An integrator who builds panel-working cells wants a CNC gantry motion kit from us: a fixed bridge that carries a cutting tool sideways and up and down while the customer's own table feeds panels underneath. They add the tool, controller and cabinet, and fit it to one customer's site at a time. We expect about 60 a year. The next site may want another width, so a change of width mustn't mean new tooling.

It needs 1,200 mm of sideways travel at 150 mm/s, and at least 130 mm up and down at 60 mm/s. It carries a 23 kg tool and takes 890 N of cutting force, sideways or fore and aft; the heaviest cuts run at 50 mm/s or less. Panels and fixtures up to 1,250 mm wide and 220 mm high pass under the bridge. The whole thing, without tool, has to stay within 1,900 mm wide and 850 mm high, and under 60 kg so two people can lift it on. It bolts to the table with M8 screws from below. The site's standard motors are NEMA 34 two-phase steppers, and the cabinet has a 60 V supply and 5.5 A drives for them, so use those. If the power goes, the loaded tool must not crash down. It's a dry hall with extraction at the tool, and they want to grease it without taking it apart.

Parts and labour should stay near 2,800 euros. We have saws, mills, a lathe and an assembly and wiring bench here, and nearby suppliers for castings, mouldings, printed parts, sheet metal, welding, extrusions and coating, plus the usual catalogue houses.

The designer's answer:

**What the cut and the panel ask for**

The tool force acts 50 mm above the tool plate's lower edge, between 231 and 377 mm above the table. The tool and slide weigh about 26.5 kg, or 260 N. Three cases size the machine: 890 N along the beam, 890 N fore and aft with the tool low, and the full weight hanging when power fails.

**Decisions**

1. **Bridge: T-slot extrusion.** The beam is a 76.2 × 152.4 mm section in 6063-T6, 1,600 mm long, and both legs are sawn from the same section. A 150 × 100 × 5 mm steel tube weighs 18.6 kg/m. Over 2.14 m of beam and legs that is 40 kg against about 19 kg, which takes the kit past 60 kg, and it needs machined rail pads. The extrusion brings its own slots, and a new width is a new saw length. That also serves the cost aim.

2. **Legs: deep side fore and aft.** They are 270 mm long, flush with the beam's front, and stand out behind it. A 10 mm plate on each leg puts the beam's underside at 280 mm. With the carriage at one end, the nearer leg takes 90 % of the tipping moment. If only its two rearmost M8 table screws held, the cut would pull each with 890 × 377 × 0.905 / (2 × 133) = 1.1 kN.

3. **X guides: two size 20 rails in the outer front slots, 114.3 mm apart.** With the tool lowest, 125 mm below the beam's middle, a lower block carries 890 × (0.5 + 125/114.3) / 2 = 710 N of a fore-and-aft cut. Rails 76.2 mm apart would raise this to 950 N and save nothing. A sideways cut is worse, as it acts 241 mm below and 140 mm ahead of the screw that drives the carriage. With the blocks 108 mm apart, each takes 890 × 241 / (2 × 108) = 990 N up or down and 890 × 140 / (2 × 108) = 580 N fore or aft. The blocks are rated at 17.8 kN.

4. **X drive: ball screw, direct.** A 40 mm pinion or belt pulley on a 4 N m motor gives 4 / 0.02 = 200 N, so either needs a reducer. A 20 mm screw of 10 mm lead needs none. At 150 mm/s it turns at 900 rpm, where the motor has about 2 N m: 2π × 2 × 0.9 / 0.010 = 1,130 N. At 50 mm/s and 3 N m it gives 1,700 N.
   - The permitted speed for a 17 mm core and 1,340 mm between bearings is 15.1 × 10⁷ × 17 / 1,340² = 1,430 rpm. A 5 mm lead would need 1,800 rpm.
   - The left support holds the thrust bearings. The right bearing slides in its bore, so the screw can grow with heat.

5. **Screw height: 40 mm above the beam.** Supports with a 28 mm centre height stand on 12 mm risers. This lifts the lower motor screw heads just clear of the beam's top, by about 1 mm. It also leaves 16 mm under the nut housing, through which a grease needle reaches the Z nut.

6. **Z slide: rails on the carriage, blocks on the tool plate.** The tool force then stays 131.5 mm below the blocks' middle at every height. Moving rails in fixed blocks would add the stroke to that lever. A lower block sees 890 × (0.5 + 131.5/115) / 2 = 730 N.

7. **Z drive: 16 mm screw, 5 mm lead.** At 60 mm/s it turns at 720 rpm and gives 2π × 2 × 0.9 / 0.005 = 2,260 N against 260 N of weight. Holding takes 260 × 0.005 / 2π = 0.21 N m of the motor's 4 N m.

8. **Power cut: a spring-applied brake on the Z motor.** It needs a motor with a rear shaft end and a seat for it, which is not the site's standard type. A relay in the cabinet that shorts the Z motor's phases would be cheaper, but the slide would creep, at an estimated 0.3 mm/s or less. A pulled plug or a broken lead would also open the phases, and the ball screw could then let the tool drop. The brake needs no motor lead to hold: it gives 2 N m against the 0.21 N m of the weight.
   - It is 76 mm across and 38 mm high, and stands on the motor's rear end. It takes 24 V and 0.8 A to open.
   - A voltage monitor in the cabinet cuts this 24 V when the 60 V supply falls below 45 V, while the drives, good down to 24 V, still hold.
   - A relay in series with the monitor, switched by the controller, opens the brake only once the Z drive is enabled and holds. It closes the brake before that drive is disabled, or when it reports a fault. Otherwise the tool could drop when the power comes back.
   - Before release it has to be tested: to hold the loaded slide with the motor unplugged, to close in time when the mains are cut, and to open only once the drive holds when they return.
   - A motor lead that opens with the power on doesn't close the brake, so plugs are pulled only with the power off. A lead that breaks in service can still let the tool drop. This stays open: the Z drive must report an open phase as a fault, so that the relay closes the brake, and the integrator has yet to confirm that theirs does.

9. **Carriage: one 156 × 360 × 20 mm plate in 6061-T6.** A 7 mm deep channel sinks the Z screw and brings the tool 7 mm closer to the beam. A land 88 mm wide and 2 mm high locates both Z rails. Two dowels against the upper X blocks square Z to X.

10. **Nut alignment: shims.** Packs of 0.2 to 1.8 mm on each nut housing take up the height errors of supports, rails and plates. This is cheaper than holding them all to a few hundredths.

11. **Ends of travel: pads.** One inductive switch homes each axis, and the controller limits both ends. Polyurethane pads on the nuts meet the supports 4 mm (X) and 3 mm (Z) past the range.

12. **Cables: behind the beam.** A drag chain of 63 mm radius, nearly eight times the 8 mm motor cable, rolls in a folded tray between the legs. All circuits to the cabinet end in keyed sockets on the tray's lip. The Z brake's has two pins, so that no switch plug can feed it. A third of the chain's width is free for the tool's cables.

**How 60 a year are made**

- Beam and legs: anodised extrusion, sawn, drilled and tapped, with pockets milled for the legs' guards. The beam's M8 threads go straight into its core holes.
- Plates, motor shelf, nut bracket, risers, nut housings and spacers: milled from 6061-T6. Moulds for castings would not pay at this number. Bores and the faces that must agree with them come from one set-up.
- Lead arm and shelf cleat: sawn bar, drilled.
- End covers, tray and drag arm: laser-cut 5052, the last two folded. Shims: laser-cut 304.
- Corner guards and slot plugs: printed in PA12, without a mould.
- Buffers: milled from polyurethane sheet.
- Bought: rails and blocks, ball screws, supports, couplings, motors, the Z brake, switches, connectors, chain and fasteners.

**Assembly and service**

1. Fit guards and plates to the legs. Slide every slot nut into the upturned beam, then bolt on the legs.
2. Fit the X rails and blocks, slot plugs, end covers and risers.
3. Build the X screw on the bench with nut, housing, pads and supports, and lower it onto the risers.
4. Bring in the coupling and the motor on its plate. The plate has 10 mm holes round M8 screws, so it is tightened only when both hubs line up.
5. Screw the carriage to the blocks, gauge the gap over the X nut housing beside the fixed support, and shim it.
6. Fit the Z rails against the land, then blocks, Z screw, shelf and the motor with its brake. Shim the Z nut and fit the tool plate.
7. Hang the tray, drag arm and chain, lay in the finished leads, grease, and run both axes end to end.

For service, the blocks' nipples point outward. The Z nut is greased from behind at mid stroke.

**Check against the brief**

- Sideways 1,200 mm at 150 mm/s: met, at 900 of 1,430 rpm.
- Up and down, 130 mm at 60 mm/s: met, 146 mm.
- 23 kg tool: met, 260 N with the slide against 2,260 N.
- 890 N cut: met by the X drive (1,130 N at full speed) and the guides. Deflection of the frame is to be worked out and tested, against a limit that the integrator has yet to give.
- Panels 1,250 × 220 mm: met, about 1,399 mm between the leg guards and, with the slide raised, about 249 mm under the lowest screw end.
- 1,900 × 850 mm: met, about 1,725 × 756 mm with the motor leads and the Z brake, which is the highest point.
- Under 60 kg: met by estimate. Estimates run from 48 to 52 kg, with about 1 kg for the Z brake. To be weighed.
- M8 from below: met, eight threads in each leg. The kit must be bolted down; with a tool on it, it tips forward.
- NEMA 34, 60 V, 5.5 A: met in size, supply and drives, but missed in type on Z. With its 30 mm shaft and brake the Z motor isn't the site's standard type, and a spare X motor, with its 37 mm shaft and no brake, can't replace it. Either the integrator agrees to stock a special spare, which is still to be asked, or the brake must move to the Z screw, and shelf and coupling be changed to take a standard motor.
- No crash in a power cut: met, 2 N m of brake against 0.21 N m. Its tests are still to be done, and the integrator has to fit its voltage monitor and relay in the cabinet. A brake can wear, so the slide is lowered or propped before anyone works under it.
- Greasing without dismantling: met, with a slim nozzle for the Z nut and for the lower Z blocks, which are reached from below behind the tool plate.
- Other widths: met without tooling up to about 1,550 mm of travel. There the X screw reaches its limit at 900 rpm, about 1,690 mm between bearings.
- Dry hall with extraction: to be tested, since only wipers keep dust out of the blocks and nuts. Without extraction the rails and screws need covers.
- 60 a year: met, with no mould or die of our own.
- 2,800 euros: not costed; parts and labour have to be added up from quotes and work times before release. One section for beam and legs, direct drives and shims serve it; the Z brake adds to it.

Other open points: the motors run without encoders, so a stall loses position unnoticed until the next homing. The integrator has to say whether a spoiled panel can be borne; if not, encoders must be added. The chain's upper run spans about 650 mm unsupported. Its maker's load chart must allow that with the tool's cables in it, or the run needs a support.

design.py (build123d, millimetres) builds the pieces and their assembly, and ends with product, the parts list, where each made piece names the folder of its shop programs. Its other words: bodies: what moves as one, the first standing still; joins: how the copies of a body hold; joints: a tree, each at 0 in the pose drawn; flexible: thin and springy; couples: gears, screws, belts and cables; cables: drawn only; order: each copy with the way it comes from, and how far; show: about six seconds of the product at work; stands: false if it is held, hung or bolted down; mounted: what a wall, door or bench holds; in_place: wound, tied or threaded where it sits; carries: the load of its use; yearly: how many are made in a year; spec: the ratings, loads, sizes and flows of such a product; drives: what moves each axis; tools: tool points with their payload; unit: two parts of one bought reducer or screw. Part 1 of 3:

FILE: design.py
"""Two-axis fixed-bridge CNC gantry: a T-slot beam on two legs, with ball screws and NEMA 34 steppers on X and Z."""

import math
from types import SimpleNamespace

from build123d import *


# ---- Pose and travel. y = 0 is the beam's front face, x = 0 its middle.
X_POSE = -40
X_TRAVEL = 1200
Z_DOWN, Z_UP = 72, 74  # 146 of stroke

# ---- Screws: pitch, clearance hole, head, counterbore, key
PITCH = {3: 0.5, 4: 0.7, 5: 0.8, 6: 1, 8: 1.25}
CLEAR = {3: 3.4, 4: 4.5, 5: 5.5, 6: 6.6, 8: 9}
TAP_DRILL = {3: 2.5, 4: 3.3, 5: 4.2, 6: 5, 8: 6.8}
HEAD = {3: 5.5, 4: 7, 5: 8.5, 6: 10, 8: 13}
COUNTERBORE = {3: 6, 4: 8, 5: 9, 6: 11, 8: 15}
KEY = {3: 2.5, 4: 3, 5: 4, 6: 5, 8: 6}
M5_SINK, M6_SINK = 5.2, 6.5
DRILL_POINT = 140
RUN_OUT = 3  # pitches of drilled hole under a blind thread
LEAD_IN = 0.5
DOWEL, DOWEL_L, DOWEL_DEEP = 5, 14, 8  # ISO 2338
PRESS, SLIP = -0.02, 0.02  # reamers under and over size for the m6 pins
DOWEL_SLOT = 7  # of two dowels, one slips into a hole and one into a slot

# ---- The T-slot section of beam and legs: catalogue 3 x 6 inch, 15 series, which takes M8 hardware
SLOT_MOUTH, SLOT_LIP, SLOT_DEEP = 8.2, 4.5, 12.2
SLOT_WIDE, SLOT_FLOOR = 14.6, 9
SECTION_WALL, SECTION_BOSS = 2.5, 7.2
SECTION_CORNER, SECTION_BLEND = 2.5, 0.6
CORE_THREAD = 20  # M8 in every core hole

# ---- Frame
BEAM_L, BEAM_PITCH = 1600, 38.1
BEAM_D, BEAM_H = 2 * BEAM_PITCH, 4 * BEAM_PITCH
LEG_H, LEG_X = 270, 740
LEG_W, LEG_D = BEAM_D, BEAM_H
LEG_PLATE_W, LEG_PLATE_T, LEG_PLATE_R = 112, 10, 2
LEG_PLATE_SINK = 5
LEG_BOLT_X, LEG_PIN_X = 47.5, 35  # a bit socket passes the leg to the bolts
LEG_PIN, LEG_PIN_L, LEG_PIN_PROUD = 8, 12, 3  # they square the leg to the beam's front slot
GUARD_W, GUARD_H, GUARD_WALL, GUARD_PROUD = 15, 18, 2.5, 0.5
GUARD_SEAT, GUARD_PLAY = 4, 0.3  # the leg's metal stands on the table, the guards just clear of it
GUARD_CUT, GUARD_SCREW, GUARD_THREAD = 22, 5.5, 14
COVER_T = 6
PLUG_W, PLUG_D, PLUG_TONGUE, PLUG_PLAY = 12, 5, 6, 0.2
PLUG_FOOT = 4
BEAM_Z = LEG_H + LEG_PLATE_T
BEAM_TOP, BEAM_MID = BEAM_Z + BEAM_H, BEAM_Z + BEAM_H / 2
SLOT_Y = [BEAM_PITCH / 2, BEAM_PITCH * 1.5]
SLOT_Z = [BEAM_Z + BEAM_PITCH * (k + 0.5) for k in range(4)]

# ---- Profile rails, size 20, with narrow blocks
RAIL_W, RAIL_H, RAIL_PITCH = 20, 17.5, 60
RAIL_HOLE, RAIL_HEAD, RAIL_SINK = 6, 9.5, 8.5
RAIL_BALL, RAIL_RACE, RAIL_WAIST, RAIL_FOOT = 4, 10.5, 16, 4
GUIDE_H, GUIDE_PLAY = 30, 0.05
BLOCK_W, BLOCK_L, BLOCK_STEEL, BLOCK_GAP = 44, 77.5, 50.5, 4.6
BLOCK_ALONG, BLOCK_ACROSS, BLOCK_THREAD = 36, 32, 6
BLOCK_WIPER, BLOCK_RETURN = 2.5, 34
CAP_SCREWS, CAP_THREAD = [(-14, 14.5), (14, 14.5)], 8
NIPPLE_Z, NIPPLE_L = 24, 8
X_RAIL_L, X_RAIL_HOLES, X_BLOCKS = 1400, 24, 108
Z_RAIL_SPAN, Z_RAIL_HOLES, Z_RAIL_END, Z_BLOCKS = 108, 6, 24, 115

# ---- NEMA 34 stepper
MOTOR_S, MOTOR_L, MOTOR_HOLES = 86, 82, 69.6
MOTOR_PILOT, MOTOR_PILOT_H = 73, 2
MOTOR_EAR, MOTOR_FRONT, MOTOR_REAR, MOTOR_NOTCH = 12, 16, 19, 6.5
MOTOR_SHAFT = 14
MOTOR_KEY, MOTOR_KEY_L, MOTOR_KEY_PROUD = 5, 25, 2  # DIN 6885
MOTOR_BEARING = (15, 35, 11)  # 6202
MOTOR_ROTOR, MOTOR_GAP, MOTOR_TEETH, MOTOR_MAGNET = 48, 0.2, 50, 4
MOTOR_YOKE, MOTOR_POLE, MOTOR_SHOE, MOTOR_COIL, MOTOR_FORMER = 72, 9, 3, 4.5, 0.8
MOTOR_TIE = (23, 37)
MOTOR_LEAD_Z, MOTOR_GROMMET = -71, 8
MOTOR_STACK = MOTOR_L - MOTOR_FRONT - MOTOR_REAR
MOTOR_SEATS = (-1 - MOTOR_BEARING[2], 4 - MOTOR_L)

# ---- Spring-applied brake of the Z motor, which is ordered with a rear shaft end and a seat for it
BRAKE_D, BRAKE_L, BRAKE_SEAT, BRAKE_SHAFT = 76, 38, 6, 10
BRAKE_DISC, BRAKE_DISC_T, BRAKE_HUB, BRAKE_HUB_L, BRAKE_GAP = 54, 6, 20, 18, 0.2
BRAKE_SCREWS, BRAKE_SINK, BRAKE_THREAD, BRAKE_CABLE_Z = 46, 4, 8, -25

# ---- The two screw drives. Each runs along its own z from the shoulder at the fixed bearing; the supports' feet face -y.
# Feet, bolts and centre heights are those of BK/BF15 and BK/BF12. The X supports are the 52 high, slope-shouldered pattern; 48 high ones fit too, with the switch set lower.
X = SimpleNamespace(
    d=20, lead=10, starts=2, thread=1320, motor=134, shaft=37,
    journal=15, journal_l=44, stub=12, stub_l=24, neck=16.8, tail_l=13, groove=14.3,  # ends for BK15 and BF15 bearings
    nut=36, flange=58, flats=44, circle=47, bolt=6, port=22.5, port_r=28.5,  # DIN 69051 nut
    housing_w=62, housing_l=58, above=25, below=24, mounts=50, mount_thread=14, buffer_t=20,
    width=70, height=52, centre=28, shoulder=38, slope=7, crown=40, bevel=6, length=27, cover=6, bolts=54, rows=15, sink=8,
    bearing=(15, 32, 9), tail=(15, 32, 9), ring=20.4, collar=20, seal=26, clip=(2.2, 3.6, 3.3),
    locknut=22, locknut_l=8, coupling=40, coupling_l=66, hub=25, clamp=5, clamp_l=16, clamp_r=13,
    standoff=1, spider_bore=18, jaw_bore=22,
)
Z = SimpleNamespace(
    d=16, lead=5, starts=1, thread=230, motor=94, shaft=30,  # this motor's shaft is ordered short, and ends flush in its hub
    journal=12, journal_l=38, stub=10, stub_l=14, neck=12.8, tail_l=11, groove=9.6,  # ends for BK12 and BF12 bearings
    nut=28, flange=48, flats=40, circle=38, bolt=5, port=-90, port_r=20,  # DIN 69051 nut with its grease port in the rear flat
    housing_w=52, housing_l=40, above=21, below=20, mounts=40, mount_thread=11, buffer_t=12,
    width=60, height=43, centre=25, shoulder=32.5, slope=0, crown=34, bevel=1, length=25, cover=5, bolts=46, rows=13, sink=3.5,
    bearing=(12, 28, 8), tail=(10, 26, 8), ring=15.1, collar=16, seal=22, clip=(1.8, 3.3, 2.4),
    locknut=19, locknut_l=7, coupling=32, coupling_l=40, hub=14, clamp=4, clamp_l=12, clamp_r=11,
    standoff=0, spider_bore=10.5, jaw_bore=19,
)
GROOVE_DEEP, GROOVE_FLANK = 1.5, [(0.2, 1.8), (-1, 1.1)]
LOCK_THREAD = 12  # fine thread, 1 mm pitch
NUT_L, NUT_FLANGE, NUT_ANGLES = 50, 10, (0, 45, 135, 180, 225, 315)
PORT_DEEP, NUT_NIPPLE_HEX = 7.5, 10  # M6 grease port in each nut's flange
HOUSING_ROWS, NUT_THREAD = 24, 12
SHIM_W, SHIM_L, SHIM_T, SHIM_R = 12, 40, 1, 1  # packs of 0.2 to 1.8 line each nut up with its screw
SUPPORT_WALL, SUPPORT_CROSS, COVER_GAP = 6, 18, 0.2
SUPPORT_CHEEK, SUPPORT_POCKET_R = 1.5, 4
SEAL_T, SEAL_GRIP = 4, 0.4
FLOATING_L, FLOATING_LAP, NECK_L = 20, 4, 1
CLIP_T, CLIP_GROOVE = 1, 1.1  # DIN 471
JAW_ANGLE, CLAMP_SLIT, HUB_GROOVE = 38, 1.5, 0.5
BUFFER_R, BUFFER_GAP, BUFFER_GRIP, BUFFER_SCREW_L, BUFFER_THREAD = 4, 2, 0.3, 12, 14
SWITCH_D, SWITCH_L, SWITCH_GAP = 8, 40, 1
SWITCH_PLUG_L, SWITCH_PLUG_THREAD = 26, 6

# ---- X drive mounts
RISER_L, RISER_W, RISER_T, RISER_R, RISER_BOLTS = 50, 82, 12, 1, 36
TONGUE_L, TONGUE_W, TONGUE_H = 20, 8, 2  # in the beam's front top slot
X_SHOULDER = -678
X_SCREW_H = RISER_T + X.centre
X_SCREW_Y, X_SCREW_Z = BEAM_D / 2, BEAM_TOP + X_SCREW_H
FIXED_X = X_SHOULDER - X.length / 2
FLOATING_X = X_SHOULDER + X.thread - FLOATING_LAP + FLOATING_L / 2
MOTOR_PLATE_W, MOTOR_PLATE_T, MOTOR_PLATE_R, MOTOR_PLATE_DROP = 100, 12, 3, 88
MOTOR_STEP = -X_SCREW_H + 0.8  # the rebate clears the end cover's top
MOTOR_PLATE_HOLE, MOTOR_PLATE_WASHER = 10, 1.6  # the plate floats on its two M8 until the coupling's hubs are in line
PILOT_BORE = MOTOR_PILOT + 0.05  # NEMA 34 pilot
ARM_L, ARM_W, ARM_H, ARM_Y, ARM_DROP = 78, 10, 16, 44, 67
ARM_SCREWS, ARM_THREAD, ARM_EYE, ARM_EYE_END = 8, 12, 8, 9

# ---- Carriage
CARRIAGE_W, CARRIAGE_H, CARRIAGE_T, CARRIAGE_R, CARRIAGE_Z = 156, 360, 20, 10, 258
CHANNEL_W, CHANNEL_D = Z.width + 0.4, 7
LAND_W, LAND_H = Z_RAIL_SPAN - RAIL_W, 2  # its two edges are the Z rails' reference
GREASE_HOLE, Z_SWITCH_X = 9, 9
CARRIAGE_TOP = CARRIAGE_Z + CARRIAGE_H
Z_RAIL_GAP = 2  # the rails' cut ends stay under the shelf, which seats on the plate's edge alone
Z_RAIL_L = CARRIAGE_H - Z_RAIL_GAP
Z_SCREW_Y = -(GUIDE_H + CARRIAGE_T - CHANNEL_D + Z.centre)
SHELF_W, SHELF_T, SHELF_FRONT, SHELF_BACK, SHELF_CORNER, SHELF_R = 122, 12, 54, 63, 9, 3
SHELF_PIN_X, SHELF_THREAD = 45, 15
RELIEF_D, RELIEF_DEEP = 8, 6  # room for the blocks' nipples in an overrun
CLEAT_S, CLEAT_BOLT_X, CLEAT_SINK, CLEAT_THREAD = 25, 37, 16, 13
CLEAT_ROW, CLIP_THREAD = 15, 12
Z_SHOULDER = CARRIAGE_TOP + SHELF_T - Z.motor
X_FAR_FACE = FLOATING_X - FLOATING_L / 2
X_HOUSING_X = (X_SHOULDER + X_FAR_FACE + NUT_FLANGE) / 2  # both buffers are as far from their supports
BRACKET_W, BRACKET_D, BRACKET_T = 100, 100, 14
BRACKET_BOLT_X, BRACKET_PIN_X, BRACKET_THREAD, BRACKET_GRIP = 37, 18.5, 15, 6.5
BRACKET_Z = X_SCREW_Z + X.above + SHIM_T

# ---- Z slide, measured from the middle of its four blocks
SLIDE_Z = 434.5
TOOL_W, TOOL_H, TOOL_T, TOOL_R, TOOL_TOP, TOOL_EDGE = 158, 276, 12, 5, 94.5, 0.8
Z_NUT_DROP = 17.5
SPACER_T = Z.centre + Z.above + SHIM_T - CHANNEL_D - GUIDE_H
SPACER_L, SPACER_R, SPACER_PINS = Z_BLOCKS + BLOCK_STEEL, 3, 50
TOOL_BACK = Z_SCREW_Y - Z.above - SHIM_T
PAYLOAD, CUT_FORCE = 23, 890  # kg, N

# ---- Cable way behind the beam
TRAY_T, TRAY_L, TRAY_W, TRAY_BACK, TRAY_LIP, TRAY_Z = 2, 1340, 70, 54, 38, 258
TRAY_SCREW_X, TRAY_CLIP_X, SHEET_CORNER = (-630, -210, 210, 630), (-640, -380, -240, -100), 5
SOCKET_X, SOCKET_UP, EARTH_AT = (-590, -530, -490, -460, -430), 20, (-560, 52)
BUNDLE, MOTOR_CABLE, SWITCH_CABLE, LEAD_BUNDLE, LEAD_D = 13, 8, 4, 5, 2  # the brake's cable is as thick as a switch's
MOTOR_SOCKET = SimpleNamespace(d=20, flange=24, rim=2.5, bore=17, nut=23, circle=11, pins=5, pin=2, front=13, back=8.5, cup=5, cable=MOTOR_CABLE)  # GX20
SWITCH_SOCKET = SimpleNamespace(d=12, flange=15, rim=2, bore=9.6, nut=14, circle=5.4, pins=3, pin=1, front=9.5, back=6.5, cup=3.5, cable=SWITCH_CABLE)  # GX12
BRAKE_SOCKET = SimpleNamespace(d=12, flange=15, rim=2, bore=9.6, nut=14, circle=5.4, pins=2, pin=1, front=9.5, back=6.5, cup=3.5, cable=SWITCH_CABLE)  # GX12 with two pins: no switch's plug fits it
SOCKET_KINDS = (MOTOR_SOCKET, MOTOR_SOCKET, SWITCH_SOCKET, SWITCH_SOCKET, BRAKE_SOCKET)
BOOT_L, BOOT_WALL, BOOT_STRETCH = 15, 1, 0.03  # behind the solder cups
INLINE_L, INLINE_BODY, INLINE_MOUTH = 33, 22, 10  # GX20 in-line socket
GX_PLUG_L, GX_PLUG_D, GX_RING_D, GX_RING_Z = 46, 21, 23.5, (4.5, 16.6)  # GX20 cable plug
TAG_D, TAG_T, TAG_L, TAG_BARREL = 8, 0.75, 11, 3.3
STUD_D, STUD_L, STUD_CUP, STUD_CUP_DEEP = 5, 25, 2.5, 0.7  # ISO 4029 in the tray's first slot nut: its point bites through the anodising of the slot's floor
DRAG_T, DRAG_R, DRAG_W, DRAG_Y, DRAG_SCREW_Y = 5, 7.5, 36, (28, 90), (36, 48)
DRAG_CLIP_X, DRAG_CLIP_Z = -10, -30
CLIP_W, CLIP_BAND, CLIP_GRIP, CLIP_REACH, CLIP_WASHER = 10, 1.2, 2.6, 8, 0.8
BIG_CLIP_W, BIG_CLIP_BAND, BIG_CLIP_GRIP, BIG_CLIP_WASHER = 12, 1.4, 3, 1
CHAIN_PITCH, CHAIN_LINKS, CHAIN_R, CHAIN_W, CHAIN_H = 25, 35, 63, 48, 20
CHAIN_SIDE, CHAIN_BAR, CHAIN_PIN, CHAIN_SCREWS = 5, 2.5, 6, 24
COMB_PITCH, COMB_TOOTH, COMB_Y = 12, 6, -6
TIE_X, TIE_W, TIE_T, TIE_HEAD = -15, 2.5, 1, (5, 3.6, 4.7)
CHAIN_BEND = (X_POSE + (CHAIN_LINKS - 1) * CHAIN_PITCH - math.pi * CHAIN_R) / 2  # its fixed end lies at the middle of the travel
CHAIN_Y, TRAY_CABLE_Y, SOCKET_BEND = 116, 94, 26
CHAIN_LOW = TRAY_Z + TRAY_T + CHAIN_H / 2
CHAIN_HIGH = CHAIN_LOW + 2 * CHAIN_R
DRAG_DROP = BRACKET_Z + BRACKET_T - CHAIN_HIGH - CHAIN_H / 2
COIL_R, COIL_X, COIL_Z = 15, -895, 389


def grid(dx, dy, x=0, y=0):
    """The four corners of a hole pattern about x, y."""
    return [(x + i * dx / 2, y + j * dy / 2) for i in (-1, 1) for j in (-1, 1)]


def pair(dx, y, x=0):
    """Two places dx to either side of x."""
    return [(x - dx, y), (x + dx, y)]


def nut_holes(drive):
    return [(drive.circle / 2 * math.cos(math.radians(a)), drive.circle / 2 * math.sin(math.radians(a))) for a in NUT_ANGLES]


def buffer_holes(drive):
    """Two of the nut's pattern, for the screws whose heads hold the far buffer."""
    return pair(drive.circle / 2, 0)


def cover_holes(drive):
    return grid(drive.crown - 8, drive.crown - 8)


def on(point, normal=(0, 0, 1), along=None):
    """A place at point whose z is normal and whose x is along."""
    return Plane(origin=point, x_dir=along or ((0, 1, 0) if normal[0] else (1, 0, 0)), z_dir=normal).location


UP, DOWN, FRONT, BACK, LEFT, RIGHT = (0, 0, 1), (0, 0, -1), (0, -1, 0), (0, 1, 0), (-1, 0, 0), (1, 0, 0)
LOW = (Align.CENTER, Align.CENTER, Align.MIN)
HIGH = (Align.CENTER, Align.CENTER, Align.MAX)
FLIP = Rot(180, 0, 0)

# ---- Hole patterns, each in its piece's coordinates
CORES = [(i * BEAM_PITCH / 2, (k - 1.5) * BEAM_PITCH) for i in (-1, 1) for k in range(4)]
GUARD_TAPS = grid(LEG_W - 2 * GUARD_SCREW, LEG_D - 2 * GUARD_SCREW)
LEG_BOLTS = [p for y in SLOT_Y for p in pair(LEG_BOLT_X, y - LEG_D / 2)]
LEG_PINS = pair(LEG_PIN_X, SLOT_Y[0] - LEG_D / 2)
RISER_HOLES = grid(RISER_BOLTS, BEAM_PITCH)
FIXED_RISER_TAPS, FLOATING_RISER_TAPS = grid(X.rows, X.bolts), [(0, -X.bolts / 2), (0, X.bolts / 2)]
MOTOR_BOLTS = grid(MOTOR_HOLES, MOTOR_HOLES)
BRAKE_BOLTS = grid(BRAKE_SCREWS, BRAKE_SCREWS)
MOTOR_TIES = [(MOTOR_TIE[0], MOTOR_TIE[1]), (-MOTOR_TIE[1], MOTOR_TIE[0]), (-MOTOR_TIE[0], -MOTOR_TIE[1]), (MOTOR_TIE[1], -MOTOR_TIE[0])]
MOTOR_PLATE_HOLES = pair(BEAM_PITCH / 2, -X_SCREW_H - BEAM_PITCH / 2)
ARM_HOLES = [(ARM_Y, -ARM_DROP + s * ARM_SCREWS / 2) for s in (-1, 1)]
X_RAIL_X = [(k - (X_RAIL_HOLES - 1) / 2) * RAIL_PITCH for k in range(X_RAIL_HOLES)]
Z_RAIL_Y = [CARRIAGE_H - Z_RAIL_END - k * RAIL_PITCH for k in range(Z_RAIL_HOLES)]
X_BLOCK_AT = grid(X_BLOCKS, 3 * BEAM_PITCH, y=BEAM_MID - CARRIAGE_Z)
X_BLOCK_HOLES = [p for x, y in X_BLOCK_AT for p in grid(BLOCK_ALONG, BLOCK_ACROSS, x, y)]
X_BLOCK_PINS = pair(X_BLOCKS / 2, SLOT_Z[3] + (BLOCK_W + DOWEL) / 2 - CARRIAGE_Z)  # they lie on the upper blocks' reference sides and square Z to X
Z_RAIL_TAPS = [(s * Z_RAIL_SPAN / 2, y) for s in (-1, 1) for y in Z_RAIL_Y]
Z_FIXED_TAPS = grid(Z.bolts, Z.rows, y=Z_SHOULDER + Z.length / 2 - CARRIAGE_Z)
Z_FLOATING_TAPS = pair(Z.bolts / 2, Z_SHOULDER - Z.thread + FLOATING_LAP - FLOATING_L / 2 - CARRIAGE_Z)
BRACKET_ROW = BRACKET_Z + BRACKET_T / 2 - CARRIAGE_Z
BRACKET_BOLTS = [(k * BRACKET_BOLT_X, BRACKET_ROW) for k in (-1, 0, 1)]
BRACKET_PINS = pair(BRACKET_PIN_X, BRACKET_ROW)
CLEAT_TAPS = pair(CLEAT_BOLT_X, CARRIAGE_H - CLEAT_S / 2)
Z_NUT_TOP = SLIDE_Z - Z_NUT_DROP + Z.housing_l / 2 + NUT_FLANGE
Z_SWITCH_AT = (Z_SWITCH_X, Z_NUT_TOP + Z_UP - CARRIAGE_Z)  # sees the nut's flange at the top of the stroke
GREASE_Z = Z_NUT_TOP - NUT_FLANGE / 2  # at mid stroke a needle nozzle reaches the Z nut from behind, through drag arm and carriage plate
GREASE_AT = (0, GREASE_Z - CARRIAGE_Z)
SHELF_EDGE_ROW = -Z_SCREW_Y - GUIDE_H - CARRIAGE_T / 2
SHELF_HOLES = pair(Z_RAIL_SPAN / 2, SHELF_EDGE_ROW) + pair(Z_RAIL_SPAN / 2, -Z_SCREW_Y - GUIDE_H + CLEAT_ROW)
SHELF_PINS = pair(SHELF_PIN_X, SHELF_EDGE_ROW)
SHELF_RELIEFS = pair(Z_RAIL_SPAN / 2, SHELF_EDGE_ROW - CARRIAGE_T / 2 - NIPPLE_Z)
Z_BLOCK_AT = grid(Z_RAIL_SPAN, Z_BLOCKS)
Z_BLOCK_HOLES = [p for x, y in Z_BLOCK_AT for p in grid(BLOCK_ACROSS, BLOCK_ALONG, x, y)]
Z_HOUSING_HOLES = grid(Z.mounts, HOUSING_ROWS, y=-Z_NUT_DROP)
TOOL_PINS = grid(Z_RAIL_SPAN, SPACER_PINS)
SPACER_HOLES = [p for s in (-1, 1) for p in grid(BLOCK_ACROSS, BLOCK_ALONG, 0, s * Z_BLOCKS / 2)]
SPACER_PIN_HOLES = [(0, -SPACER_PINS / 2), (0, SPACER_PINS / 2)]
BRACKET_SCREW_Y = GUIDE_H + X_SCREW_Y
BRACKET_HOLES = grid(HOUSING_ROWS, X.mounts, X_HOUSING_X, BRACKET_SCREW_Y)
X_SWITCH_AT = (X_FAR_FACE - X_TRAVEL / 2, BRACKET_SCREW_Y + SWITCH_D)  # sees the floating support at the right end
DRAG_TAPS = [(0, GUIDE_H + y) for y in DRAG_SCREW_Y]
TRAY_CLIP_D = (LEAD_BUNDLE, BUNDLE, BUNDLE, BUNDLE)
TRAY_CLIP_HOLES = [(x, TRAY_CABLE_Y + d / 2 + CLIP_REACH - BEAM_D) for x, d in zip(TRAY_CLIP_X, TRAY_CLIP_D)]
TRAY_CHAIN_HOLES = [(0, CHAIN_Y + s * CHAIN_SCREWS / 2 - BEAM_D) for s in (-1, 1)]
DRAG_CHAIN_HOLES = [(0, CHAIN_Y + s * CHAIN_SCREWS / 2) for s in (-1, 1)]
DRAG_GREASE_Z = GREASE_Z - BRACKET_Z - BRACKET_T


# ================================================================ Features that many pieces share
def drill_tip(d):
    return d / 2 / math.tan(math.radians(DRILL_POINT / 2))


def turned(*points):
    """A solid of revolution about z through (radius, z) points."""
    with BuildPart() as solid:
        with BuildSketch(Plane.XZ):
            with BuildLine():
                Polyline(*points, close=True)
            make_face()
        revolve(axis=Axis.Z)
    return solid.part


def ring(bore, outside, z0, z1):
    return turned((bore / 2, z0), (outside / 2, z0), (outside / 2, z1), (bore / 2, z1))


def blind_thread(m, depth):
    """The room of a blind tapped hole that enters at z = 0."""
    core, floor = TAP_DRILL[m], depth + RUN_OUT * PITCH[m]
    return turned((0, 0), (m / 2, 0), (m / 2, -depth), (core / 2, -depth), (core / 2, -floor), (0, -floor - drill_tip(core)))


def blind_dowel_hole(fit):
    """The room of a reamed blind hole with its lead-in."""
    r, pilot, floor = (DOWEL + fit) / 2, DOWEL - 0.2, DOWEL_DEEP + 1
    return turned((0, 0), (r + LEAD_IN, 0), (r, -LEAD_IN), (r, -DOWEL_DEEP), (pilot / 2, -DOWEL_DEEP), (pilot / 2, -floor), (0, -floor - drill_tip(pilot)))


def through_seat(d, length):
    """The room of a bored or reamed seat from z = 0 up, with a lead-in at both ends."""
    r = d / 2
    return turned((0, 0), (r + LEAD_IN, 0), (r, LEAD_IN), (r, length - LEAD_IN), (r + LEAD_IN, length), (0, length))


def dowel_slot(depth, through=False):
    """The room of a slot along x that enters at z = 0, with its lead-in."""
    with BuildPart() as room:
        with BuildSketch():
            SlotOverall(DOWEL_SLOT + SLIP, DOWEL + SLIP)
        extrude(amount=-depth)
        for z, way in [(0, -1), (-depth, 1)][:1 + through]:
            with BuildSketch(Plane.XY.offset(z)):
                SlotOverall(DOWEL_SLOT + SLIP + 2 * LEAD_IN, DOWEL + SLIP + 2 * LEAD_IN)
            extrude(amount=way * LEAD_IN, taper=45)
    return room.part


def t_slot_section():
    """Two by four cells: twelve slots, eight core holes and three voids."""
    pitch = BEAM_PITCH
    mouth, wide, floor, half = SLOT_MOUTH / 2, SLOT_WIDE / 2, SLOT_FLOOR / 2, pitch / 2
    slot = [(mouth, -1), (mouth, SLOT_LIP), (wide, SLOT_LIP), (wide, SLOT_DEEP - wide + floor), (floor, SLOT_DEEP)]
    neck, boss, rib = half - wide - SECTION_WALL, half - SECTION_BOSS, half - SECTION_WALL / 2
    void = [(neck, SECTION_WALL), (neck, SLOT_DEEP + 1 - boss + neck), (boss, SLOT_DEEP + 1), (boss, half + 4), (rib, half + 4 + rib - boss), (rib, pitch + 1)]
    faces = [(Location((0, 0), turn) * Pos(0, -depth * pitch), cells) for turn, depth, cells in ((0, 2, 2), (90, 1, 4), (180, 2, 2), (270, 1, 4))]
    with BuildSketch() as section:
        RectangleRounded(2 * pitch, 4 * pitch, SECTION_CORNER)
        for outline, fewer in ((slot, 0), (void, 1)):
            with Locations(*[face * Pos((k - (cells - fewer - 1) / 2) * pitch, 0) for face, cells in faces for k in range(cells - fewer)]):
                Polygon(*outline, *[(-u, v) for u, v in reversed(outline)], align=None, mode=Mode.SUBTRACT)
        fillet([v for v in section.vertices() if min(pitch - abs(v.X), 2 * pitch - abs(v.Y)) > 0.01 or max(pitch - abs(v.X), 2 * pitch - abs(v.Y)) > 2 * SECTION_CORNER], SECTION_BLEND)
        with Locations(*CORES):
            Circle(TAP_DRILL[8] / 2, mode=Mode.SUBTRACT)
    return section.sketch


# ================================================================ Frame
def make_beam():
    with BuildPart() as beam:
        with BuildSketch(Plane.YZ):
            add(t_slot_section())
        extrude(amount=BEAM_L / 2, both=True)
        with Locations(*[on((s * BEAM_L / 2, y, z), (s, 0, 0)) for s in (-1, 1) for y, z in CORES]):
            Cylinder(4, CORE_THREAD, align=HIGH, mode=Mode.SUBTRACT)
    return beam.part


def make_leg():
    with BuildPart() as leg:
        extrude(t_slot_section(), LEG_H)
        with Locations(*[(x, y, z) for x, y in CORES for z in (0, LEG_H - CORE_THREAD)]):  # M8 for the leg plate above, the table's bolts below
            Cylinder(4, CORE_THREAD, align=LOW, mode=Mode.SUBTRACT)
        with BuildSketch():  # seats of the corner guards
            with Locations(*grid(LEG_W, LEG_D)):
                RegularPolygon(GUARD_CUT, 4)
        extrude(amount=GUARD_SEAT, mode=Mode.SUBTRACT)
        with Locations(*[on((x, y, GUARD_SEAT), DOWN) for x, y in GUARD_TAPS]):
            add(blind_thread(4, GUARD_THREAD), mode=Mode.SUBTRACT)
    return leg.part


def make_leg_plate():
    with BuildPart() as plate:
        with BuildSketch():
            RectangleRounded(LEG_PLATE_W, LEG_D, LEG_PLATE_R)
        extrude(amount=LEG_PLATE_T)
        with Locations(Plane.XY.offset(LEG_PLATE_T)):
            with Locations(*CORES):
                CounterBoreHole(CLEAR[8] / 2, COUNTERBORE[8] / 2, LEG_PLATE_SINK)
            with Locations(*LEG_BOLTS):
                Hole(CLEAR[8] / 2)
        with Locations(*LEG_PINS):
            add(through_seat(LEG_PIN + PRESS, LEG_PLATE_T), mode=Mode.SUBTRACT)
    return plate.part


def make_left_guard():
    """Its origin is the leg's corner; the leg lies toward +x and +y."""
    cut = GUARD_CUT - 2 * GUARD_PLAY
    with BuildPart() as guard:
        with BuildSketch(Plane.XY.offset(GUARD_PLAY)) as pad:
            Polygon((-GUARD_WALL, -GUARD_PROUD), (GUARD_W, -GUARD_PROUD), (GUARD_W, cut - GUARD_W), (cut - GUARD_W, GUARD_W), (-GUARD_WALL, GUARD_W), align=None)
            fillet(pad.vertices().group_by(Axis.X)[0], 1.5)
        extrude(amount=GUARD_H - GUARD_PLAY)
        with Locations((-GUARD_PLAY, 0, GUARD_SEAT)):
            Box(LEG_W, LEG_D, GUARD_H, align=(Align.MIN, Align.CENTER, Align.MIN), mode=Mode.SUBTRACT)
        with Locations(on((GUARD_SCREW, GUARD_SCREW, GUARD_PLAY), DOWN)):
            CounterSinkHole(CLEAR[4] / 2, 4.5, counter_sink_angle=90)
    return guard.part


def make_right_guard():
    with BuildPart() as guard:
        add(make_left_guard().mirror(Plane.YZ))
    return guard.part


def make_end_cover():
    with BuildPart() as cover:
        with BuildSketch():
            RectangleRounded(BEAM_D, BEAM_H, SECTION_CORNER)
            with Locations(*CORES):
                Circle(CLEAR[8] / 2, mode=Mode.SUBTRACT)
            with Locations(*[(-BEAM_D / 2, z - BEAM_MID) for z in SLOT_Z]):
                Rectangle(2 * (PLUG_D + PLUG_PLAY), PLUG_W + 2 * PLUG_PLAY, mode=Mode.SUBTRACT)
        extrude(amount=COVER_T)
    return cover.part


def make_slot_plug():
    """Its head fills a notch of the end cover; its T-shaped tongue lies in the slot, where the cover traps it."""
    with BuildPart() as plug:
        with BuildSketch():
            Rectangle(PLUG_W, PLUG_D, align=(Align.CENTER, Align.MIN))
        extrude(amount=COVER_T)
        with BuildSketch():
            Rectangle(SLOT_MOUTH - 2 * PLUG_PLAY, PLUG_D, align=(Align.CENTER, Align.MIN))
            with Locations((0, SLOT_LIP + PLUG_PLAY)):
                Rectangle(PLUG_W, PLUG_FOOT, align=(Align.CENTER, Align.MIN))
        extrude(amount=-PLUG_TONGUE)
    return plug.part


# ================================================================ X drive mounts
def riser(taps):
    with BuildPart() as pad:
        with BuildSketch():
            RectangleRounded(RISER_L, RISER_W, RISER_R)
        extrude(amount=RISER_T)
        with BuildSketch():
            with Locations((0, -BEAM_PITCH / 2)):
                RectangleRounded(TONGUE_L, TONGUE_W, RISER_R)
        extrude(amount=-TONGUE_H)
        with Locations(Plane.XY.offset(RISER_T)):
            with Locations(*RISER_HOLES):
                CounterBoreHole(CLEAR[6] / 2, COUNTERBORE[6] / 2, M6_SINK)
            with Locations(*taps):
                Hole(3)
    return pad.part


def make_fixed_riser():
    return riser(FIXED_RISER_TAPS)


def make_floating_riser():
    return riser(FLOATING_RISER_TAPS)


def make_motor_plate():
    """Its origin is the middle of the motor's seat."""
    with BuildPart() as plate:
        with BuildSketch():
            with Locations((0, MOTOR_PLATE_W / 2)):
                RectangleRounded(MOTOR_PLATE_W, MOTOR_PLATE_W / 2 + MOTOR_PLATE_DROP, MOTOR_PLATE_R, align=(Align.CENTER, Align.MAX))
        extrude(amount=MOTOR_PLATE_T)
        with Locations((0, MOTOR_STEP, MOTOR_PLATE_T)):  # rebate over the end cover
            Box(MOTOR_PLATE_W, MOTOR_PLATE_DROP, COVER_T, align=(Align.CENTER, Align.MAX, Align.MAX), mode=Mode.SUBTRACT)
        add(through_seat(PILOT_BORE, MOTOR_PLATE_T), mode=Mode.SUBTRACT)
        for places, d in ((MOTOR_BOLTS, CLEAR[5]), (MOTOR_PLATE_HOLES, MOTOR_PLATE_HOLE), (ARM_HOLES, CLEAR[4])):
            with Locations(*places):
                Hole(d / 2)
    return plate.part


def make_lead_arm():
    """A flat bar under the X motor; the leads pass through its eye."""
    with BuildPart() as arm:
        Box(ARM_W, ARM_H, ARM_L, align=HIGH)
        with Locations((0, -ARM_SCREWS / 2), (0, ARM_SCREWS / 2)):
            add(blind_thread(4, ARM_THREAD), mode=Mode.SUBTRACT)
        with Locations(on((0, 0, ARM_EYE_END - ARM_L), RIGHT)):
            Hole(ARM_EYE / 2)
    return arm.part


# ================================================================ Carriage
def make_carriage_plate():
    """Its back lies on the X blocks at z = 0; y runs up from its lower edge."""
    floor = CARRIAGE_T - CHANNEL_D
    with BuildPart() as plate:
        with BuildSketch():
            RectangleRounded(CARRIAGE_W, CARRIAGE_H, CARRIAGE_R, align=(Align.CENTER, Align.MIN))
        extrude(amount=CARRIAGE_T)
        with Locations((0, 0, CARRIAGE_T)):
            Box(LAND_W, CARRIAGE_H, LAND_H, align=(Align.CENTER, Align.MIN, Align.MIN))
        with Locations((0, 0, floor)):
            Box(CHANNEL_W, CARRIAGE_H, CHANNEL_D + LAND_H, align=(Align.CENTER, Align.MIN, Align.MIN), mode=Mode.SUBTRACT)
        with Locations(Plane.XY.offset(CARRIAGE_T)):
            with Locations(*X_BLOCK_HOLES):
                CounterBoreHole(CLEAR[5] / 2, COUNTERBORE[5] / 2, M5_SINK)
            with Locations(*BRACKET_BOLTS):
                CounterBoreHole(CLEAR[6] / 2, COUNTERBORE[6] / 2, CARRIAGE_T - BRACKET_GRIP)
        for places, d in ((Z_RAIL_TAPS, 5), (Z_FIXED_TAPS + Z_FLOATING_TAPS, 6), ([Z_SWITCH_AT], SWITCH_D), ([GREASE_AT], GREASE_HOLE)):
            with Locations(*places):
                Hole(d / 2)
        for places, length in ((BRACKET_PINS, floor), (X_BLOCK_PINS, CARRIAGE_T)):
            with Locations(*places):
                add(through_seat(DOWEL + PRESS, length), mode=Mode.SUBTRACT)
        with Locations(*[on((x, y, 0), DOWN) for x, y in CLEAT_TAPS]):
            add(blind_thread(6, CLEAT_THREAD), mode=Mode.SUBTRACT)
        with Locations(on((0, CARRIAGE_H, CARRIAGE_T / 2), BACK)):  # the top edge takes the shelf
            with Locations(*pair(Z_RAIL_SPAN / 2, 0)):
                add(blind_thread(6, SHELF_THREAD), mode=Mode.SUBTRACT)
            with Locations(*pair(SHELF_PIN_X, 0)):
                add(blind_dowel_hole(PRESS), mode=Mode.SUBTRACT)
    return plate.part


def make_nut_bracket():
    """Reaches back over the beam from the carriage plate (y = 0); the housing hangs under z = 0."""
    with BuildPart() as bracket:
        Box(BRACKET_W, BRACKET_D, BRACKET_T, align=(Align.CENTER, Align.MIN, Align.MIN))
        with Locations(Plane.XY.offset(BRACKET_T)):
            with Locations(*BRACKET_HOLES):
                CounterBoreHole(CLEAR[6] / 2, COUNTERBORE[6] / 2, M6_SINK)
            with Locations(*DRAG_TAPS):
                Hole(2.5)
            with Locations(X_SWITCH_AT):
                Hole(SWITCH_D / 2)
        with Locations(*[on((x, 0, BRACKET_T / 2), FRONT) for x, _ in BRACKET_BOLTS]):
            add(blind_thread(6, BRACKET_THREAD), mode=Mode.SUBTRACT)
        for (x, _), room in zip(BRACKET_PINS, (blind_dowel_hole(SLIP), dowel_slot(DOWEL_DEEP))):
            with Locations(on((x, 0, BRACKET_T / 2), FRONT)):
                add(room, mode=Mode.SUBTRACT)
    return bracket.part


def make_motor_shelf():
    """Its origin lies on the Z screw's axis, on its underside."""
    with BuildPart() as shelf:
        with BuildSketch() as outline:
            with Locations((0, -SHELF_FRONT)):
                Rectangle(SHELF_W, SHELF_FRONT + SHELF_BACK, align=(Align.CENTER, Align.MIN))
            chamfer(outline.vertices().group_by(Axis.Y)[0], SHELF_CORNER)
            fillet(outline.vertices().group_by(Axis.Y)[-1], SHELF_R)
        extrude(amount=SHELF_T)
        add(through_seat(PILOT_BORE, SHELF_T), mode=Mode.SUBTRACT)
        for places, d in ((MOTOR_BOLTS, 6), (SHELF_HOLES, CLEAR[6])):
            with Locations(*places):
                Hole(d / 2)
        with Locations(*SHELF_RELIEFS):
            Cylinder(RELIEF_D / 2, RELIEF_DEEP, align=LOW, mode=Mode.SUBTRACT)
        with Locations(SHELF_PINS[0]):
            add(through_seat(DOWEL + SLIP, SHELF_T), mode=Mode.SUBTRACT)
        with Locations((*SHELF_PINS[1], SHELF_T)):
            add(dowel_slot(SHELF_T, True), mode=Mode.SUBTRACT)
    return shelf.part


def make_shelf_cleat():
    """A square bar behind the carriage plate (y = 0), level with its top edge (z = 0)."""
    with BuildPart() as cleat:
        Box(SHELF_W, CLEAT_S, CLEAT_S, align=(Align.CENTER, Align.MIN, Align.MAX))
        with Locations(*pair(Z_RAIL_SPAN / 2, CLEAT_ROW)):
            add(blind_thread(6, SHELF_THREAD), mode=Mode.SUBTRACT)
        with Locations(on((0, CLEAT_S, -CLEAT_S / 2), BACK)):
            with Locations(*pair(CLEAT_BOLT_X, 0)):
                CounterBoreHole(CLEAR[6] / 2, COUNTERBORE[6] / 2, CLEAT_SINK)
            add(blind_thread(5, CLIP_THREAD), mode=Mode.SUBTRACT)
    return cleat.part


# ================================================================ Z slide
def make_tool_plate():
    with BuildPart() as plate:
        with BuildSketch():
            with Locations((0, TOOL_TOP)):
                RectangleRounded(TOOL_W, TOOL_H, TOOL_R, align=(Align.CENTER, Align.MAX))
        extrude(amount=TOOL_T)
        chamfer(plate.edges().group_by(Axis.Z)[-1], TOOL_EDGE)
        with Locations(Plane.XY.offset(TOOL_T)):
            with Locations(*Z_BLOCK_HOLES, *Z_HOUSING_HOLES):
                CounterBoreHole(CLEAR[5] / 2, COUNTERBORE[5] / 2, M5_SINK)
                Cone(COUNTERBORE[5] / 2, COUNTERBORE[5] / 2 + TOOL_EDGE, TOOL_EDGE, align=HIGH, mode=Mode.SUBTRACT)
        with Locations(*[on((x, y, 0), DOWN) for x, y in TOOL_PINS]):
            add(blind_dowel_hole(PRESS), mode=Mode.SUBTRACT)
    return plate.part


def make_block_spacer():
    with BuildPart() as spacer:
        with BuildSketch():
            RectangleRounded(BLOCK_W, SPACER_L, SPACER_R)
        extrude(amount=SPACER_T)
        with Locations(*SPACER_HOLES):
            Hole(CLEAR[5] / 2)
        with Locations(SPACER_PIN_HOLES[0]):
            add(through_seat(DOWEL + SLIP, SPACER_T), mode=Mode.SUBTRACT)
        with Locations(on((*SPACER_PIN_HOLES[1], SPACER_T), UP, BACK)):
            add(dowel_slot(SPACER_T, True), mode=Mode.SUBTRACT)
    return spacer.part


# ================================================================ Round the ball nuts
def nut_housing(drive):
    """The nut's flange seats on z = 0 and its body runs toward +z; the mounting face looks toward +y."""
    length = drive.housing_l
    with BuildPart() as housing:
        with Locations((0, drive.above, 0)):
            Box(drive.housing_w, drive.above + drive.below, length, align=(Align.CENTER, Align.MAX, Align.MIN))
        add(through_seat(drive.nut, length), mode=Mode.SUBTRACT)
        with Locations(*[on((x, y, 0), DOWN) for x, y in nut_holes(drive)]):
            add(blind_thread(drive.bolt, NUT_THREAD), mode=Mode.SUBTRACT)
        with Locations(*[(x, y, length) for x, y in buffer_holes(drive)]):
            add(blind_thread(drive.bolt, BUFFER_THREAD), mode=Mode.SUBTRACT)
        with Locations(*[on((x, drive.above, z), BACK) for x, z in grid(drive.mounts, HOUSING_ROWS, y=length / 2)]):
            add(blind_thread(drive.bolt, drive.mount_thread), mode=Mode.SUBTRACT)
    return housing.part


def make_x_nut_housing():
    return nut_housing(X)


def make_z_nut_housing():
    return nut_housing(Z)


def buffer(drive):
    """A pad of 90 Shore A polyurethane round the screw. It lands on a support's face; its holes grip the screw heads under it."""
    with BuildPart() as pad:
        with BuildSketch():
            RectangleRounded(drive.housing_w, 2 * drive.below, BUFFER_R)
            Circle(drive.d / 2 + BUFFER_GAP, mode=Mode.SUBTRACT)
            with Locations(*nut_holes(drive)):
                Circle((HEAD[drive.bolt] - BUFFER_GRIP) / 2, mode=Mode.SUBTRACT)
        extrude(amount=drive.buffer_t)
    return pad.part


def make_x_buffer():
    return buffer(X)


def make_z_buffer():
    return buffer(Z)


def make_nut_shim():
    """Slides in along one row of a nut housing's screws, open end first."""
    with BuildPart() as shim:  # a pack of leaves as one piece of its nominal thickness
        with BuildSketch():
            RectangleRounded(SHIM_W, SHIM_L, SHIM_R)
            SlotCenterPoint((0, SHIM_L / 2), (0, -HOUSING_ROWS / 2), CLEAR[6], mode=Mode.SUBTRACT)
        extrude(amount=SHIM_T)
    return shim.part


# ================================================================ Cable way
def folded(points, length, t):
    """A strip along x with its metal to the left of the (y, z, radius) points, and round corners."""
    with BuildPart() as strip:
        with BuildSketch(Plane.YZ):
            with BuildLine():
                FilletPolyline(*[p[:2] for p in points], radius=[p[2] for p in points[1:-1]])
                offset(amount=t, side=Side.LEFT, kind=Kind.INTERSECTION)
            make_face()
        extrude(amount=length / 2, both=True)
        fillet([edge for edge in strip.edges().filter_by(GeomType.LINE) if abs(edge.length - t) < 0.001], SHEET_CORNER)
    return strip.part


def make_cable_tray():
    """A channel on the beam's back (y = 0): the drag chain rolls in it, and its lip carries the sockets."""
    with BuildPart() as tray:
        add(folded([(0, TRAY_BACK), (0, 0, 2 * TRAY_T), (TRAY_W, 0, 2 * TRAY_T), (TRAY_W, TRAY_LIP)], TRAY_L, TRAY_T))
        with Locations(*[on((x, 0, SLOT_Z[0] - TRAY_Z), FRONT) for x in TRAY_SCREW_X]):
            Hole(CLEAR[5] / 2, TRAY_T)
        for places, m in (([*TRAY_CLIP_HOLES, EARTH_AT], 4), (TRAY_CHAIN_HOLES, 3)):
            with Locations(*[(x, y, TRAY_T) for x, y in places]):
                Hole(CLEAR[m] / 2, TRAY_T)
        for x, socket in zip(SOCKET_X, SOCKET_KINDS):
            with Locations(on((x, TRAY_W, SOCKET_UP), BACK)):
                Hole(socket.d / 2 + 0.2, TRAY_T)
    return tray.part


def make_drag_arm():
    """Lies on the nut bracket (z = 0) and reaches down behind the beam; its foot takes the chain's moving end."""
    inner = DRAG_Y[1] - DRAG_T
    with BuildPart() as arm:
        add(folded([(DRAG_Y[0], 0), (inner, 0, DRAG_R), (inner, -DRAG_DROP, DRAG_R + DRAG_T), (CHAIN_Y + CHAIN_W / 2, -DRAG_DROP)], DRAG_W, DRAG_T))
        with Locations(*[(0, y, DRAG_T) for y in DRAG_SCREW_Y]):
            Hole(CLEAR[5] / 2, DRAG_T)
        for x, z, d in ((DRAG_CLIP_X, DRAG_CLIP_Z, CLEAR[4]), (0, DRAG_GREASE_Z, GREASE_HOLE)):
            with Locations(on((x, DRAG_Y[1], z), BACK)):
                Hole(d / 2, DRAG_T)
        with Locations(*[(x, y, DRAG_T - DRAG_DROP) for x, y in DRAG_CHAIN_HOLES]):
            Hole(CLEAR[3] / 2, DRAG_T)
    return arm.part


def make_chain_end(pins):
    """The bought chain's end link, with pins or with holes: it lies along x, is screwed down toward -y, and has a comb for cable ties at -x."""
    inside, end, lap = CHAIN_W - 2 * CHAIN_SIDE, (CHAIN_PITCH + CHAIN_H) / 2, CHAIN_SIDE / 2
    with BuildPart() as link:
        with BuildSketch(Plane.XY.offset(inside / 2), Plane.XY.offset(-CHAIN_W / 2)):
            SlotOverall(2 * end, CHAIN_H)
        extrude(amount=CHAIN_SIDE)
        with Locations(*[on((CHAIN_PITCH / 2, 0, s * (inside / 2 + lap)), (0, 0, s if pins else -s)) for s in (-1, 1)]):
            Cylinder(CHAIN_H / 2 + 0.5, lap, align=LOW, mode=Mode.SUBTRACT)
            Cylinder(CHAIN_PIN / 2, lap, align=LOW if pins else HIGH, mode=Mode.ADD if pins else Mode.SUBTRACT)
        with Locations((0, (CHAIN_BAR - CHAIN_H) / 2)):
            Box(CHAIN_PITCH - 6, CHAIN_BAR, inside)
        with Locations(*[(-end, COMB_Y, k * COMB_PITCH) for k in (-1, 0, 1)]):
            for length, width in ((end - COMB_TOOTH, COMB_TOOTH), (CHAIN_BAR, COMB_TOOTH + 3)):
                Box(length, CHAIN_BAR, width, align=(Align.MIN, Align.MAX, Align.CENTER))
        with Locations(*chain_screws()):
            CounterSinkHole(CLEAR[3] / 2, 3.4, CHAIN_BAR, 90)
    return link.part


def make_cable_tie(width, height):
    """Drawn tight round a tooth of the comb, under y = 0, and the cables that lie on it."""
    half = [(COMB_TOOTH / 2, -CHAIN_BAR), (width / 2, 0), (width / 2, height)]
    with BuildSketch() as bundle:
        Polygon(*half, *[(-u, v) for u, v in reversed(half)], align=None)
        fillet(bundle.vertices().group_by(Axis.Y)[-1], 0.45 * height)
    with BuildPart() as tie:
        with BuildSketch():
            add(offset(bundle.sketch, TIE_T, mode=Mode.PRIVATE))
            add(bundle.sketch, mode=Mode.SUBTRACT)
        extrude(amount=TIE_W / 2, both=True)
        with Locations((0, height, 0)):
            Box(*TIE_HEAD, align=(Align.CENTER, Align.MIN, Align.CENTER))
    return tie.part


def chain_screws():
    return [on((0, CHAIN_BAR - CHAIN_H / 2, s * CHAIN_SCREWS / 2), BACK) for s in (-1, 1)]


# ================================================================ Bought: profile rails
def rail_section(play=0.0):
    """Four raceways at 45 degrees, above a waist."""
    waist = RAIL_WAIST / 2 + play
    with BuildSketch() as section:
        with Locations((0, -play)):
            Rectangle(RAIL_W + 2 * play, RAIL_H + 2 * play, align=(Align.CENTER, Align.MIN))
        with Locations(*pair(RAIL_W / 2, RAIL_H), *pair(RAIL_W / 2, RAIL_RACE)):
            Circle(RAIL_BALL / 2 - play, mode=Mode.SUBTRACT)
        for s in (-1, 1):
            Polygon(*[(s * u, v) for u, v in ((waist + 3, RAIL_FOOT - 1), (waist + 3, RAIL_RACE), (waist + 1, RAIL_RACE), (waist, RAIL_RACE - 3), (waist, RAIL_FOOT + 2))][::s], align=None, mode=Mode.SUBTRACT)
    return section.sketch


def make_rail(length, holes):
    with BuildPart() as rail:
        with BuildSketch(Plane.YZ):
            add(rail_section())
        extrude(amount=length / 2, both=True)
        with Locations(*[(x, 0, RAIL_H) for x in holes]):
            CounterBoreHole(RAIL_HOLE / 2, RAIL_HEAD / 2, RAIL_SINK, RAIL_H)
            Cone(RAIL_HEAD / 2, RAIL_HEAD / 2 + LEAD_IN, LEAD_IN, align=HIGH, mode=Mode.SUBTRACT)
    return rail.part


def block_section(inset, play):
    with BuildSketch() as section:
        with Locations((0, BLOCK_GAP)):
            RectangleRounded(BLOCK_W - 2 * inset, GUIDE_H - BLOCK_GAP - inset, 1, align=(Align.CENTER, Align.MIN))
        add(rail_section(play), mode=Mode.SUBTRACT)
    return section.sketch


def make_guide_block():
    with BuildPart() as block:
        with BuildSketch(Plane.YZ):
            add(block_section(0, GUIDE_PLAY))  # each loaded row of balls is one rib
            with Locations(*pair(BLOCK_RETURN / 2, RAIL_H + 1), *pair(BLOCK_RETURN / 2, RAIL_RACE - 1)):  # return bores
                Circle(RAIL_BALL / 2 + 0.2, mode=Mode.SUBTRACT)
            with Locations((0, GUIDE_H)):  # relief between the two seats
                Rectangle(RAIL_W, 1, mode=Mode.SUBTRACT)
        extrude(amount=BLOCK_STEEL / 2, both=True)
        with Locations(*[(x, y, GUIDE_H) for x, y in grid(BLOCK_ALONG, BLOCK_ACROSS)]):
            Hole(2.5, BLOCK_THREAD)
        with Locations(*[on((s * BLOCK_STEEL / 2, y, z), (s, 0, 0)) for s in (-1, 1) for y, z in CAP_SCREWS]):
            Hole(1.5, CAP_THREAD)
    return block.part


def make_block_end_cap():
    """The cap that turns the balls, with its wiper."""
    with BuildPart() as cap:
        with BuildSketch(Plane.YZ.offset(BLOCK_STEEL / 2)):
            add(block_section(0.4, 0.3))
        extrude(amount=(BLOCK_L - BLOCK_STEEL) / 2 - BLOCK_WIPER)
        with BuildSketch(Plane.YZ.offset(BLOCK_L / 2)):
            add(block_section(0.9, 0.15))
        extrude(amount=-BLOCK_WIPER)
        with Locations(*[on((BLOCK_L / 2, y, z), RIGHT) for y, z in CAP_SCREWS]):
            Hole(CLEAR[3] / 2)
        with Locations(on((BLOCK_L / 2, 0, NIPPLE_Z), RIGHT)):
            Hole(2, 6)
    return cap.part


def make_block_nipple():
    with BuildPart() as nipple:
        add(turned((0, -4), (2, -4), (2, 4), (3, 5), (3, NIPPLE_L - 1.5), (2, NIPPLE_L), (0, NIPPLE_L)))
        with BuildSketch():
            RegularPolygon(3.5, 6, major_radius=False)
        extrude(amount=3)
    return nipple.part

# ================================================================ Bought: ball screws, supports and couplings
def ball_thread(drive):
    """The rolled thread: one lead is grooved, and its skin is repeated."""
    r, lead = drive.d / 2, drive.lead
    with BuildPart() as groove:
        with BuildLine() as path:
            Helix(lead, lead, r)
        with BuildSketch(Plane.XZ):
            with Locations((r, 0)):  # the gothic arch of the ball track
                Polygon(*GROOVE_FLANK, (-GROOVE_DEEP, 0), *[(u, -v) for u, v in reversed(GROOVE_FLANK)], align=None)
        sweep(path=path.line, is_frenet=True)
    with BuildPart() as slug:
        Cylinder(r, lead, rotation=(0, 0, 30), align=LOW)
        for k in (-1, 0, 1):
            for start in range(drive.starts):
                add(Pos(0, 0, k * lead) * Rot(0, 0, start * 360 / drive.starts) * groove.part, mode=Mode.SUBTRACT)
    first, last = slug.faces().filter_by(GeomType.PLANE).sort_by(Axis.Z)
    skin = [face.moved(Pos(0, 0, k * lead)) for k in range(round(drive.thread / lead)) for face in slug.faces().filter_by(GeomType.PLANE, reverse=True)]
    return Solid(Shell([first, last.moved(Pos(0, 0, drive.thread - lead)), *skin]))


def make_ball_screw(drive):
    j, s, t, end = drive.journal / 2, drive.stub / 2, drive.tail[0] / 2, -drive.journal_l - drive.stub_l
    neck, seat = drive.neck / 2, drive.thread + NECK_L
    clip, tip = seat + drive.tail[2], seat + drive.tail_l
    with BuildPart() as screw:
        drive_end = turned((0, 0), (j, 0), (j, LEAD_IN - drive.journal_l), (j - LEAD_IN, -drive.journal_l), (s, -drive.journal_l), (s, end + LEAD_IN), (s - LEAD_IN, end), (0, end))
        tail_end = turned((0, drive.thread), (neck, drive.thread), (neck, seat), (t, seat), (t, clip), (drive.groove / 2, clip), (drive.groove / 2, clip + CLIP_GROOVE), (t, clip + CLIP_GROOVE), (t, tip - LEAD_IN), (t - LEAD_IN, tip), (0, tip))
        add([ball_thread(drive), drive_end, tail_end], clean=False)
    return screw.part


def grease_port(drive):
    """The spot face of the port, between two flange screws."""
    return Rot(0, 0, drive.port) * on((drive.port_r, 0, NUT_FLANGE / 2), RIGHT, DOWN)


def make_ball_nut(drive):
    with BuildPart() as nut:
        with BuildSketch():
            Circle(drive.flange / 2)
            Rectangle(drive.flange + 1, drive.flats, mode=Mode.INTERSECT)
            with Locations(*nut_holes(drive)):
                Circle(CLEAR[drive.bolt] / 2, mode=Mode.SUBTRACT)
        extrude(amount=NUT_FLANGE)
        Cylinder(drive.nut / 2 - 0.01, NUT_L, align=LOW)  # g6
        chamfer(nut.edges().group_by(Axis.Z)[-1], LEAD_IN)
        Hole(drive.d / 2)  # its balls and their returns are left out
        with Locations((0, 0, 0), (0, 0, NUT_L - 3)):  # seats of the wipers
            Cylinder(drive.d / 2 + 3, 3, align=LOW, mode=Mode.SUBTRACT)
        with Locations(grease_port(drive)):
            Box(2 * NUT_FLANGE, 2 * NUT_FLANGE, 1, align=LOW, mode=Mode.SUBTRACT)
            Cylinder(3, PORT_DEEP, align=HIGH, mode=Mode.SUBTRACT)
            Cylinder(1.25, drive.port_r, align=HIGH, mode=Mode.SUBTRACT)
    return nut.part


def nut_nipple(hexagon):
    """An M6 stud under z = 0 and a hexagon of 7 above it."""
    with BuildPart() as nipple:
        add(turned((0, -5.5), (2.4, -5.5), (3, -4.9), (3, 0), (0, 0)))
        with BuildSketch():
            RegularPolygon(3.5, 6, major_radius=False)
        extrude(amount=hexagon)
        with Locations((0, 0, -5.5)):
            Cylinder(1.25, 5.5, align=LOW, mode=Mode.SUBTRACT)
    return nipple.part


def make_cone_nipple():
    """A DIN 71412 head on a long hexagon, so that the gun's coupler clears housing and buffer."""
    with BuildPart() as nipple:
        add(nut_nipple(NUT_NIPPLE_HEX))
        with Locations((0, 0, NUT_NIPPLE_HEX)):
            add(turned((0, 0), (3, 0), (2.45, 1.4), (2.45, 2.8), (3.25, 3.8), (3.25, 4.9), (1.6, 7.5), (0, 7.5)))
    return nipple.part


def make_funnel_nipple():
    """DIN 3405 A, for a needle nozzle."""
    with BuildPart() as nipple:
        add(nut_nipple(3))
        with Locations((0, 0, 3)):
            Cone(1, 2.75, 2, align=HIGH, mode=Mode.SUBTRACT)
    return nipple.part


def make_nut_wiper(drive):
    return ring(drive.d + 0.2, drive.d + 6, 0, 3)


def support_block(drive, z0, z1, rows):
    """The stepped block of both supports, with its foot bolts at rows."""
    shoulder, top = drive.shoulder - drive.centre, drive.height - drive.centre
    side = [(drive.width / 2, -drive.centre), (drive.width / 2, shoulder), (drive.crown / 2, shoulder + drive.slope), (drive.crown / 2, top)]
    with BuildPart() as block:
        with BuildSketch(Plane.XY.offset(z0)) as outline:
            Polygon(*side, *[(-u, v) for u, v in reversed(side)], align=None)
            chamfer(outline.vertices().group_by(Axis.Y)[-1], drive.bevel)
            chamfer(outline.vertices().filter_by(lambda v: abs(v.X) > drive.crown / 2 + 1 and v.Y > 0), 1)
            with Locations(*pair(drive.bolts / 2, -SUPPORT_CROSS)):  # for mounting on its face
                Circle(CLEAR[drive.bolt - 1] / 2, mode=Mode.SUBTRACT)
        extrude(amount=z1 - z0)
        if drive.slope:  # pockets for the bolts in the sloping shoulders
            with BuildSketch(Plane(on((0, shoulder, (z0 + z1) / 2), BACK))):
                with Locations(*pair(drive.width / 2, 0)):
                    RectangleRounded(drive.width - drive.crown, z1 - z0 - 2 * SUPPORT_CHEEK, SUPPORT_POCKET_R)
            extrude(amount=drive.slope, mode=Mode.SUBTRACT)
        with Locations(*[on((x, shoulder, z), BACK) for z in rows for x, _ in pair(drive.bolts / 2, 0)]):
            CounterBoreHole(CLEAR[6] / 2, COUNTERBORE[6] / 2, drive.sink)
    return block.part


def make_fixed_housing(drive):
    with BuildPart() as housing:
        add(support_block(drive, -drive.length, 0, [(s * drive.rows - drive.length) / 2 for s in (-1, 1)]))
        with Locations(on((0, 0, -drive.length), DOWN)):
            CounterBoreHole(drive.seal / 2, drive.bearing[1] / 2, drive.length - SUPPORT_WALL)
            with Locations(*cover_holes(drive)):
                Hole(1.5, 10)
        with Locations(on((0, drive.height - drive.centre, -drive.length / 2), BACK)):  # grease plug
            Hole(2.5, 1)
    return housing.part


def make_bearing_cover(drive):
    """Its flange stays just off the housing, so that its spigot clamps the outer rings."""
    with BuildPart() as cover:
        with BuildSketch(Plane.XY.offset(-drive.length - COVER_GAP)):
            RectangleRounded(drive.crown, drive.crown, 3)
        extrude(amount=COVER_GAP - drive.cover)
        add(ring(drive.seal, drive.bearing[1] - 0.05, -drive.length - COVER_GAP, -SUPPORT_WALL - 2 * drive.bearing[2]))
        with Locations(on((0, 0, -drive.length - drive.cover), DOWN)):
            Hole(drive.seal / 2)
            with Locations(*cover_holes(drive)):
                CounterBoreHole(CLEAR[3] / 2, COUNTERBORE[3] / 2, 3)
    return cover.part


def make_support_seal(drive):
    lip, rim = drive.collar / 2 - SEAL_GRIP, drive.seal / 2
    return turned((lip, 0), (rim, 0), (rim, SEAL_T), (rim - 1, SEAL_T), (rim - 1, 1), (lip + 1, 1), (lip + 1, SEAL_T - 1), (lip, SEAL_T - 1))


def bearing_rows(bore, outside, width):
    """Radius of the ball circle, of a ball and of the inner ring."""
    circle, ball = (bore + outside) / 4, (outside - bore) * 0.14
    return circle, ball, circle - 0.6 * ball
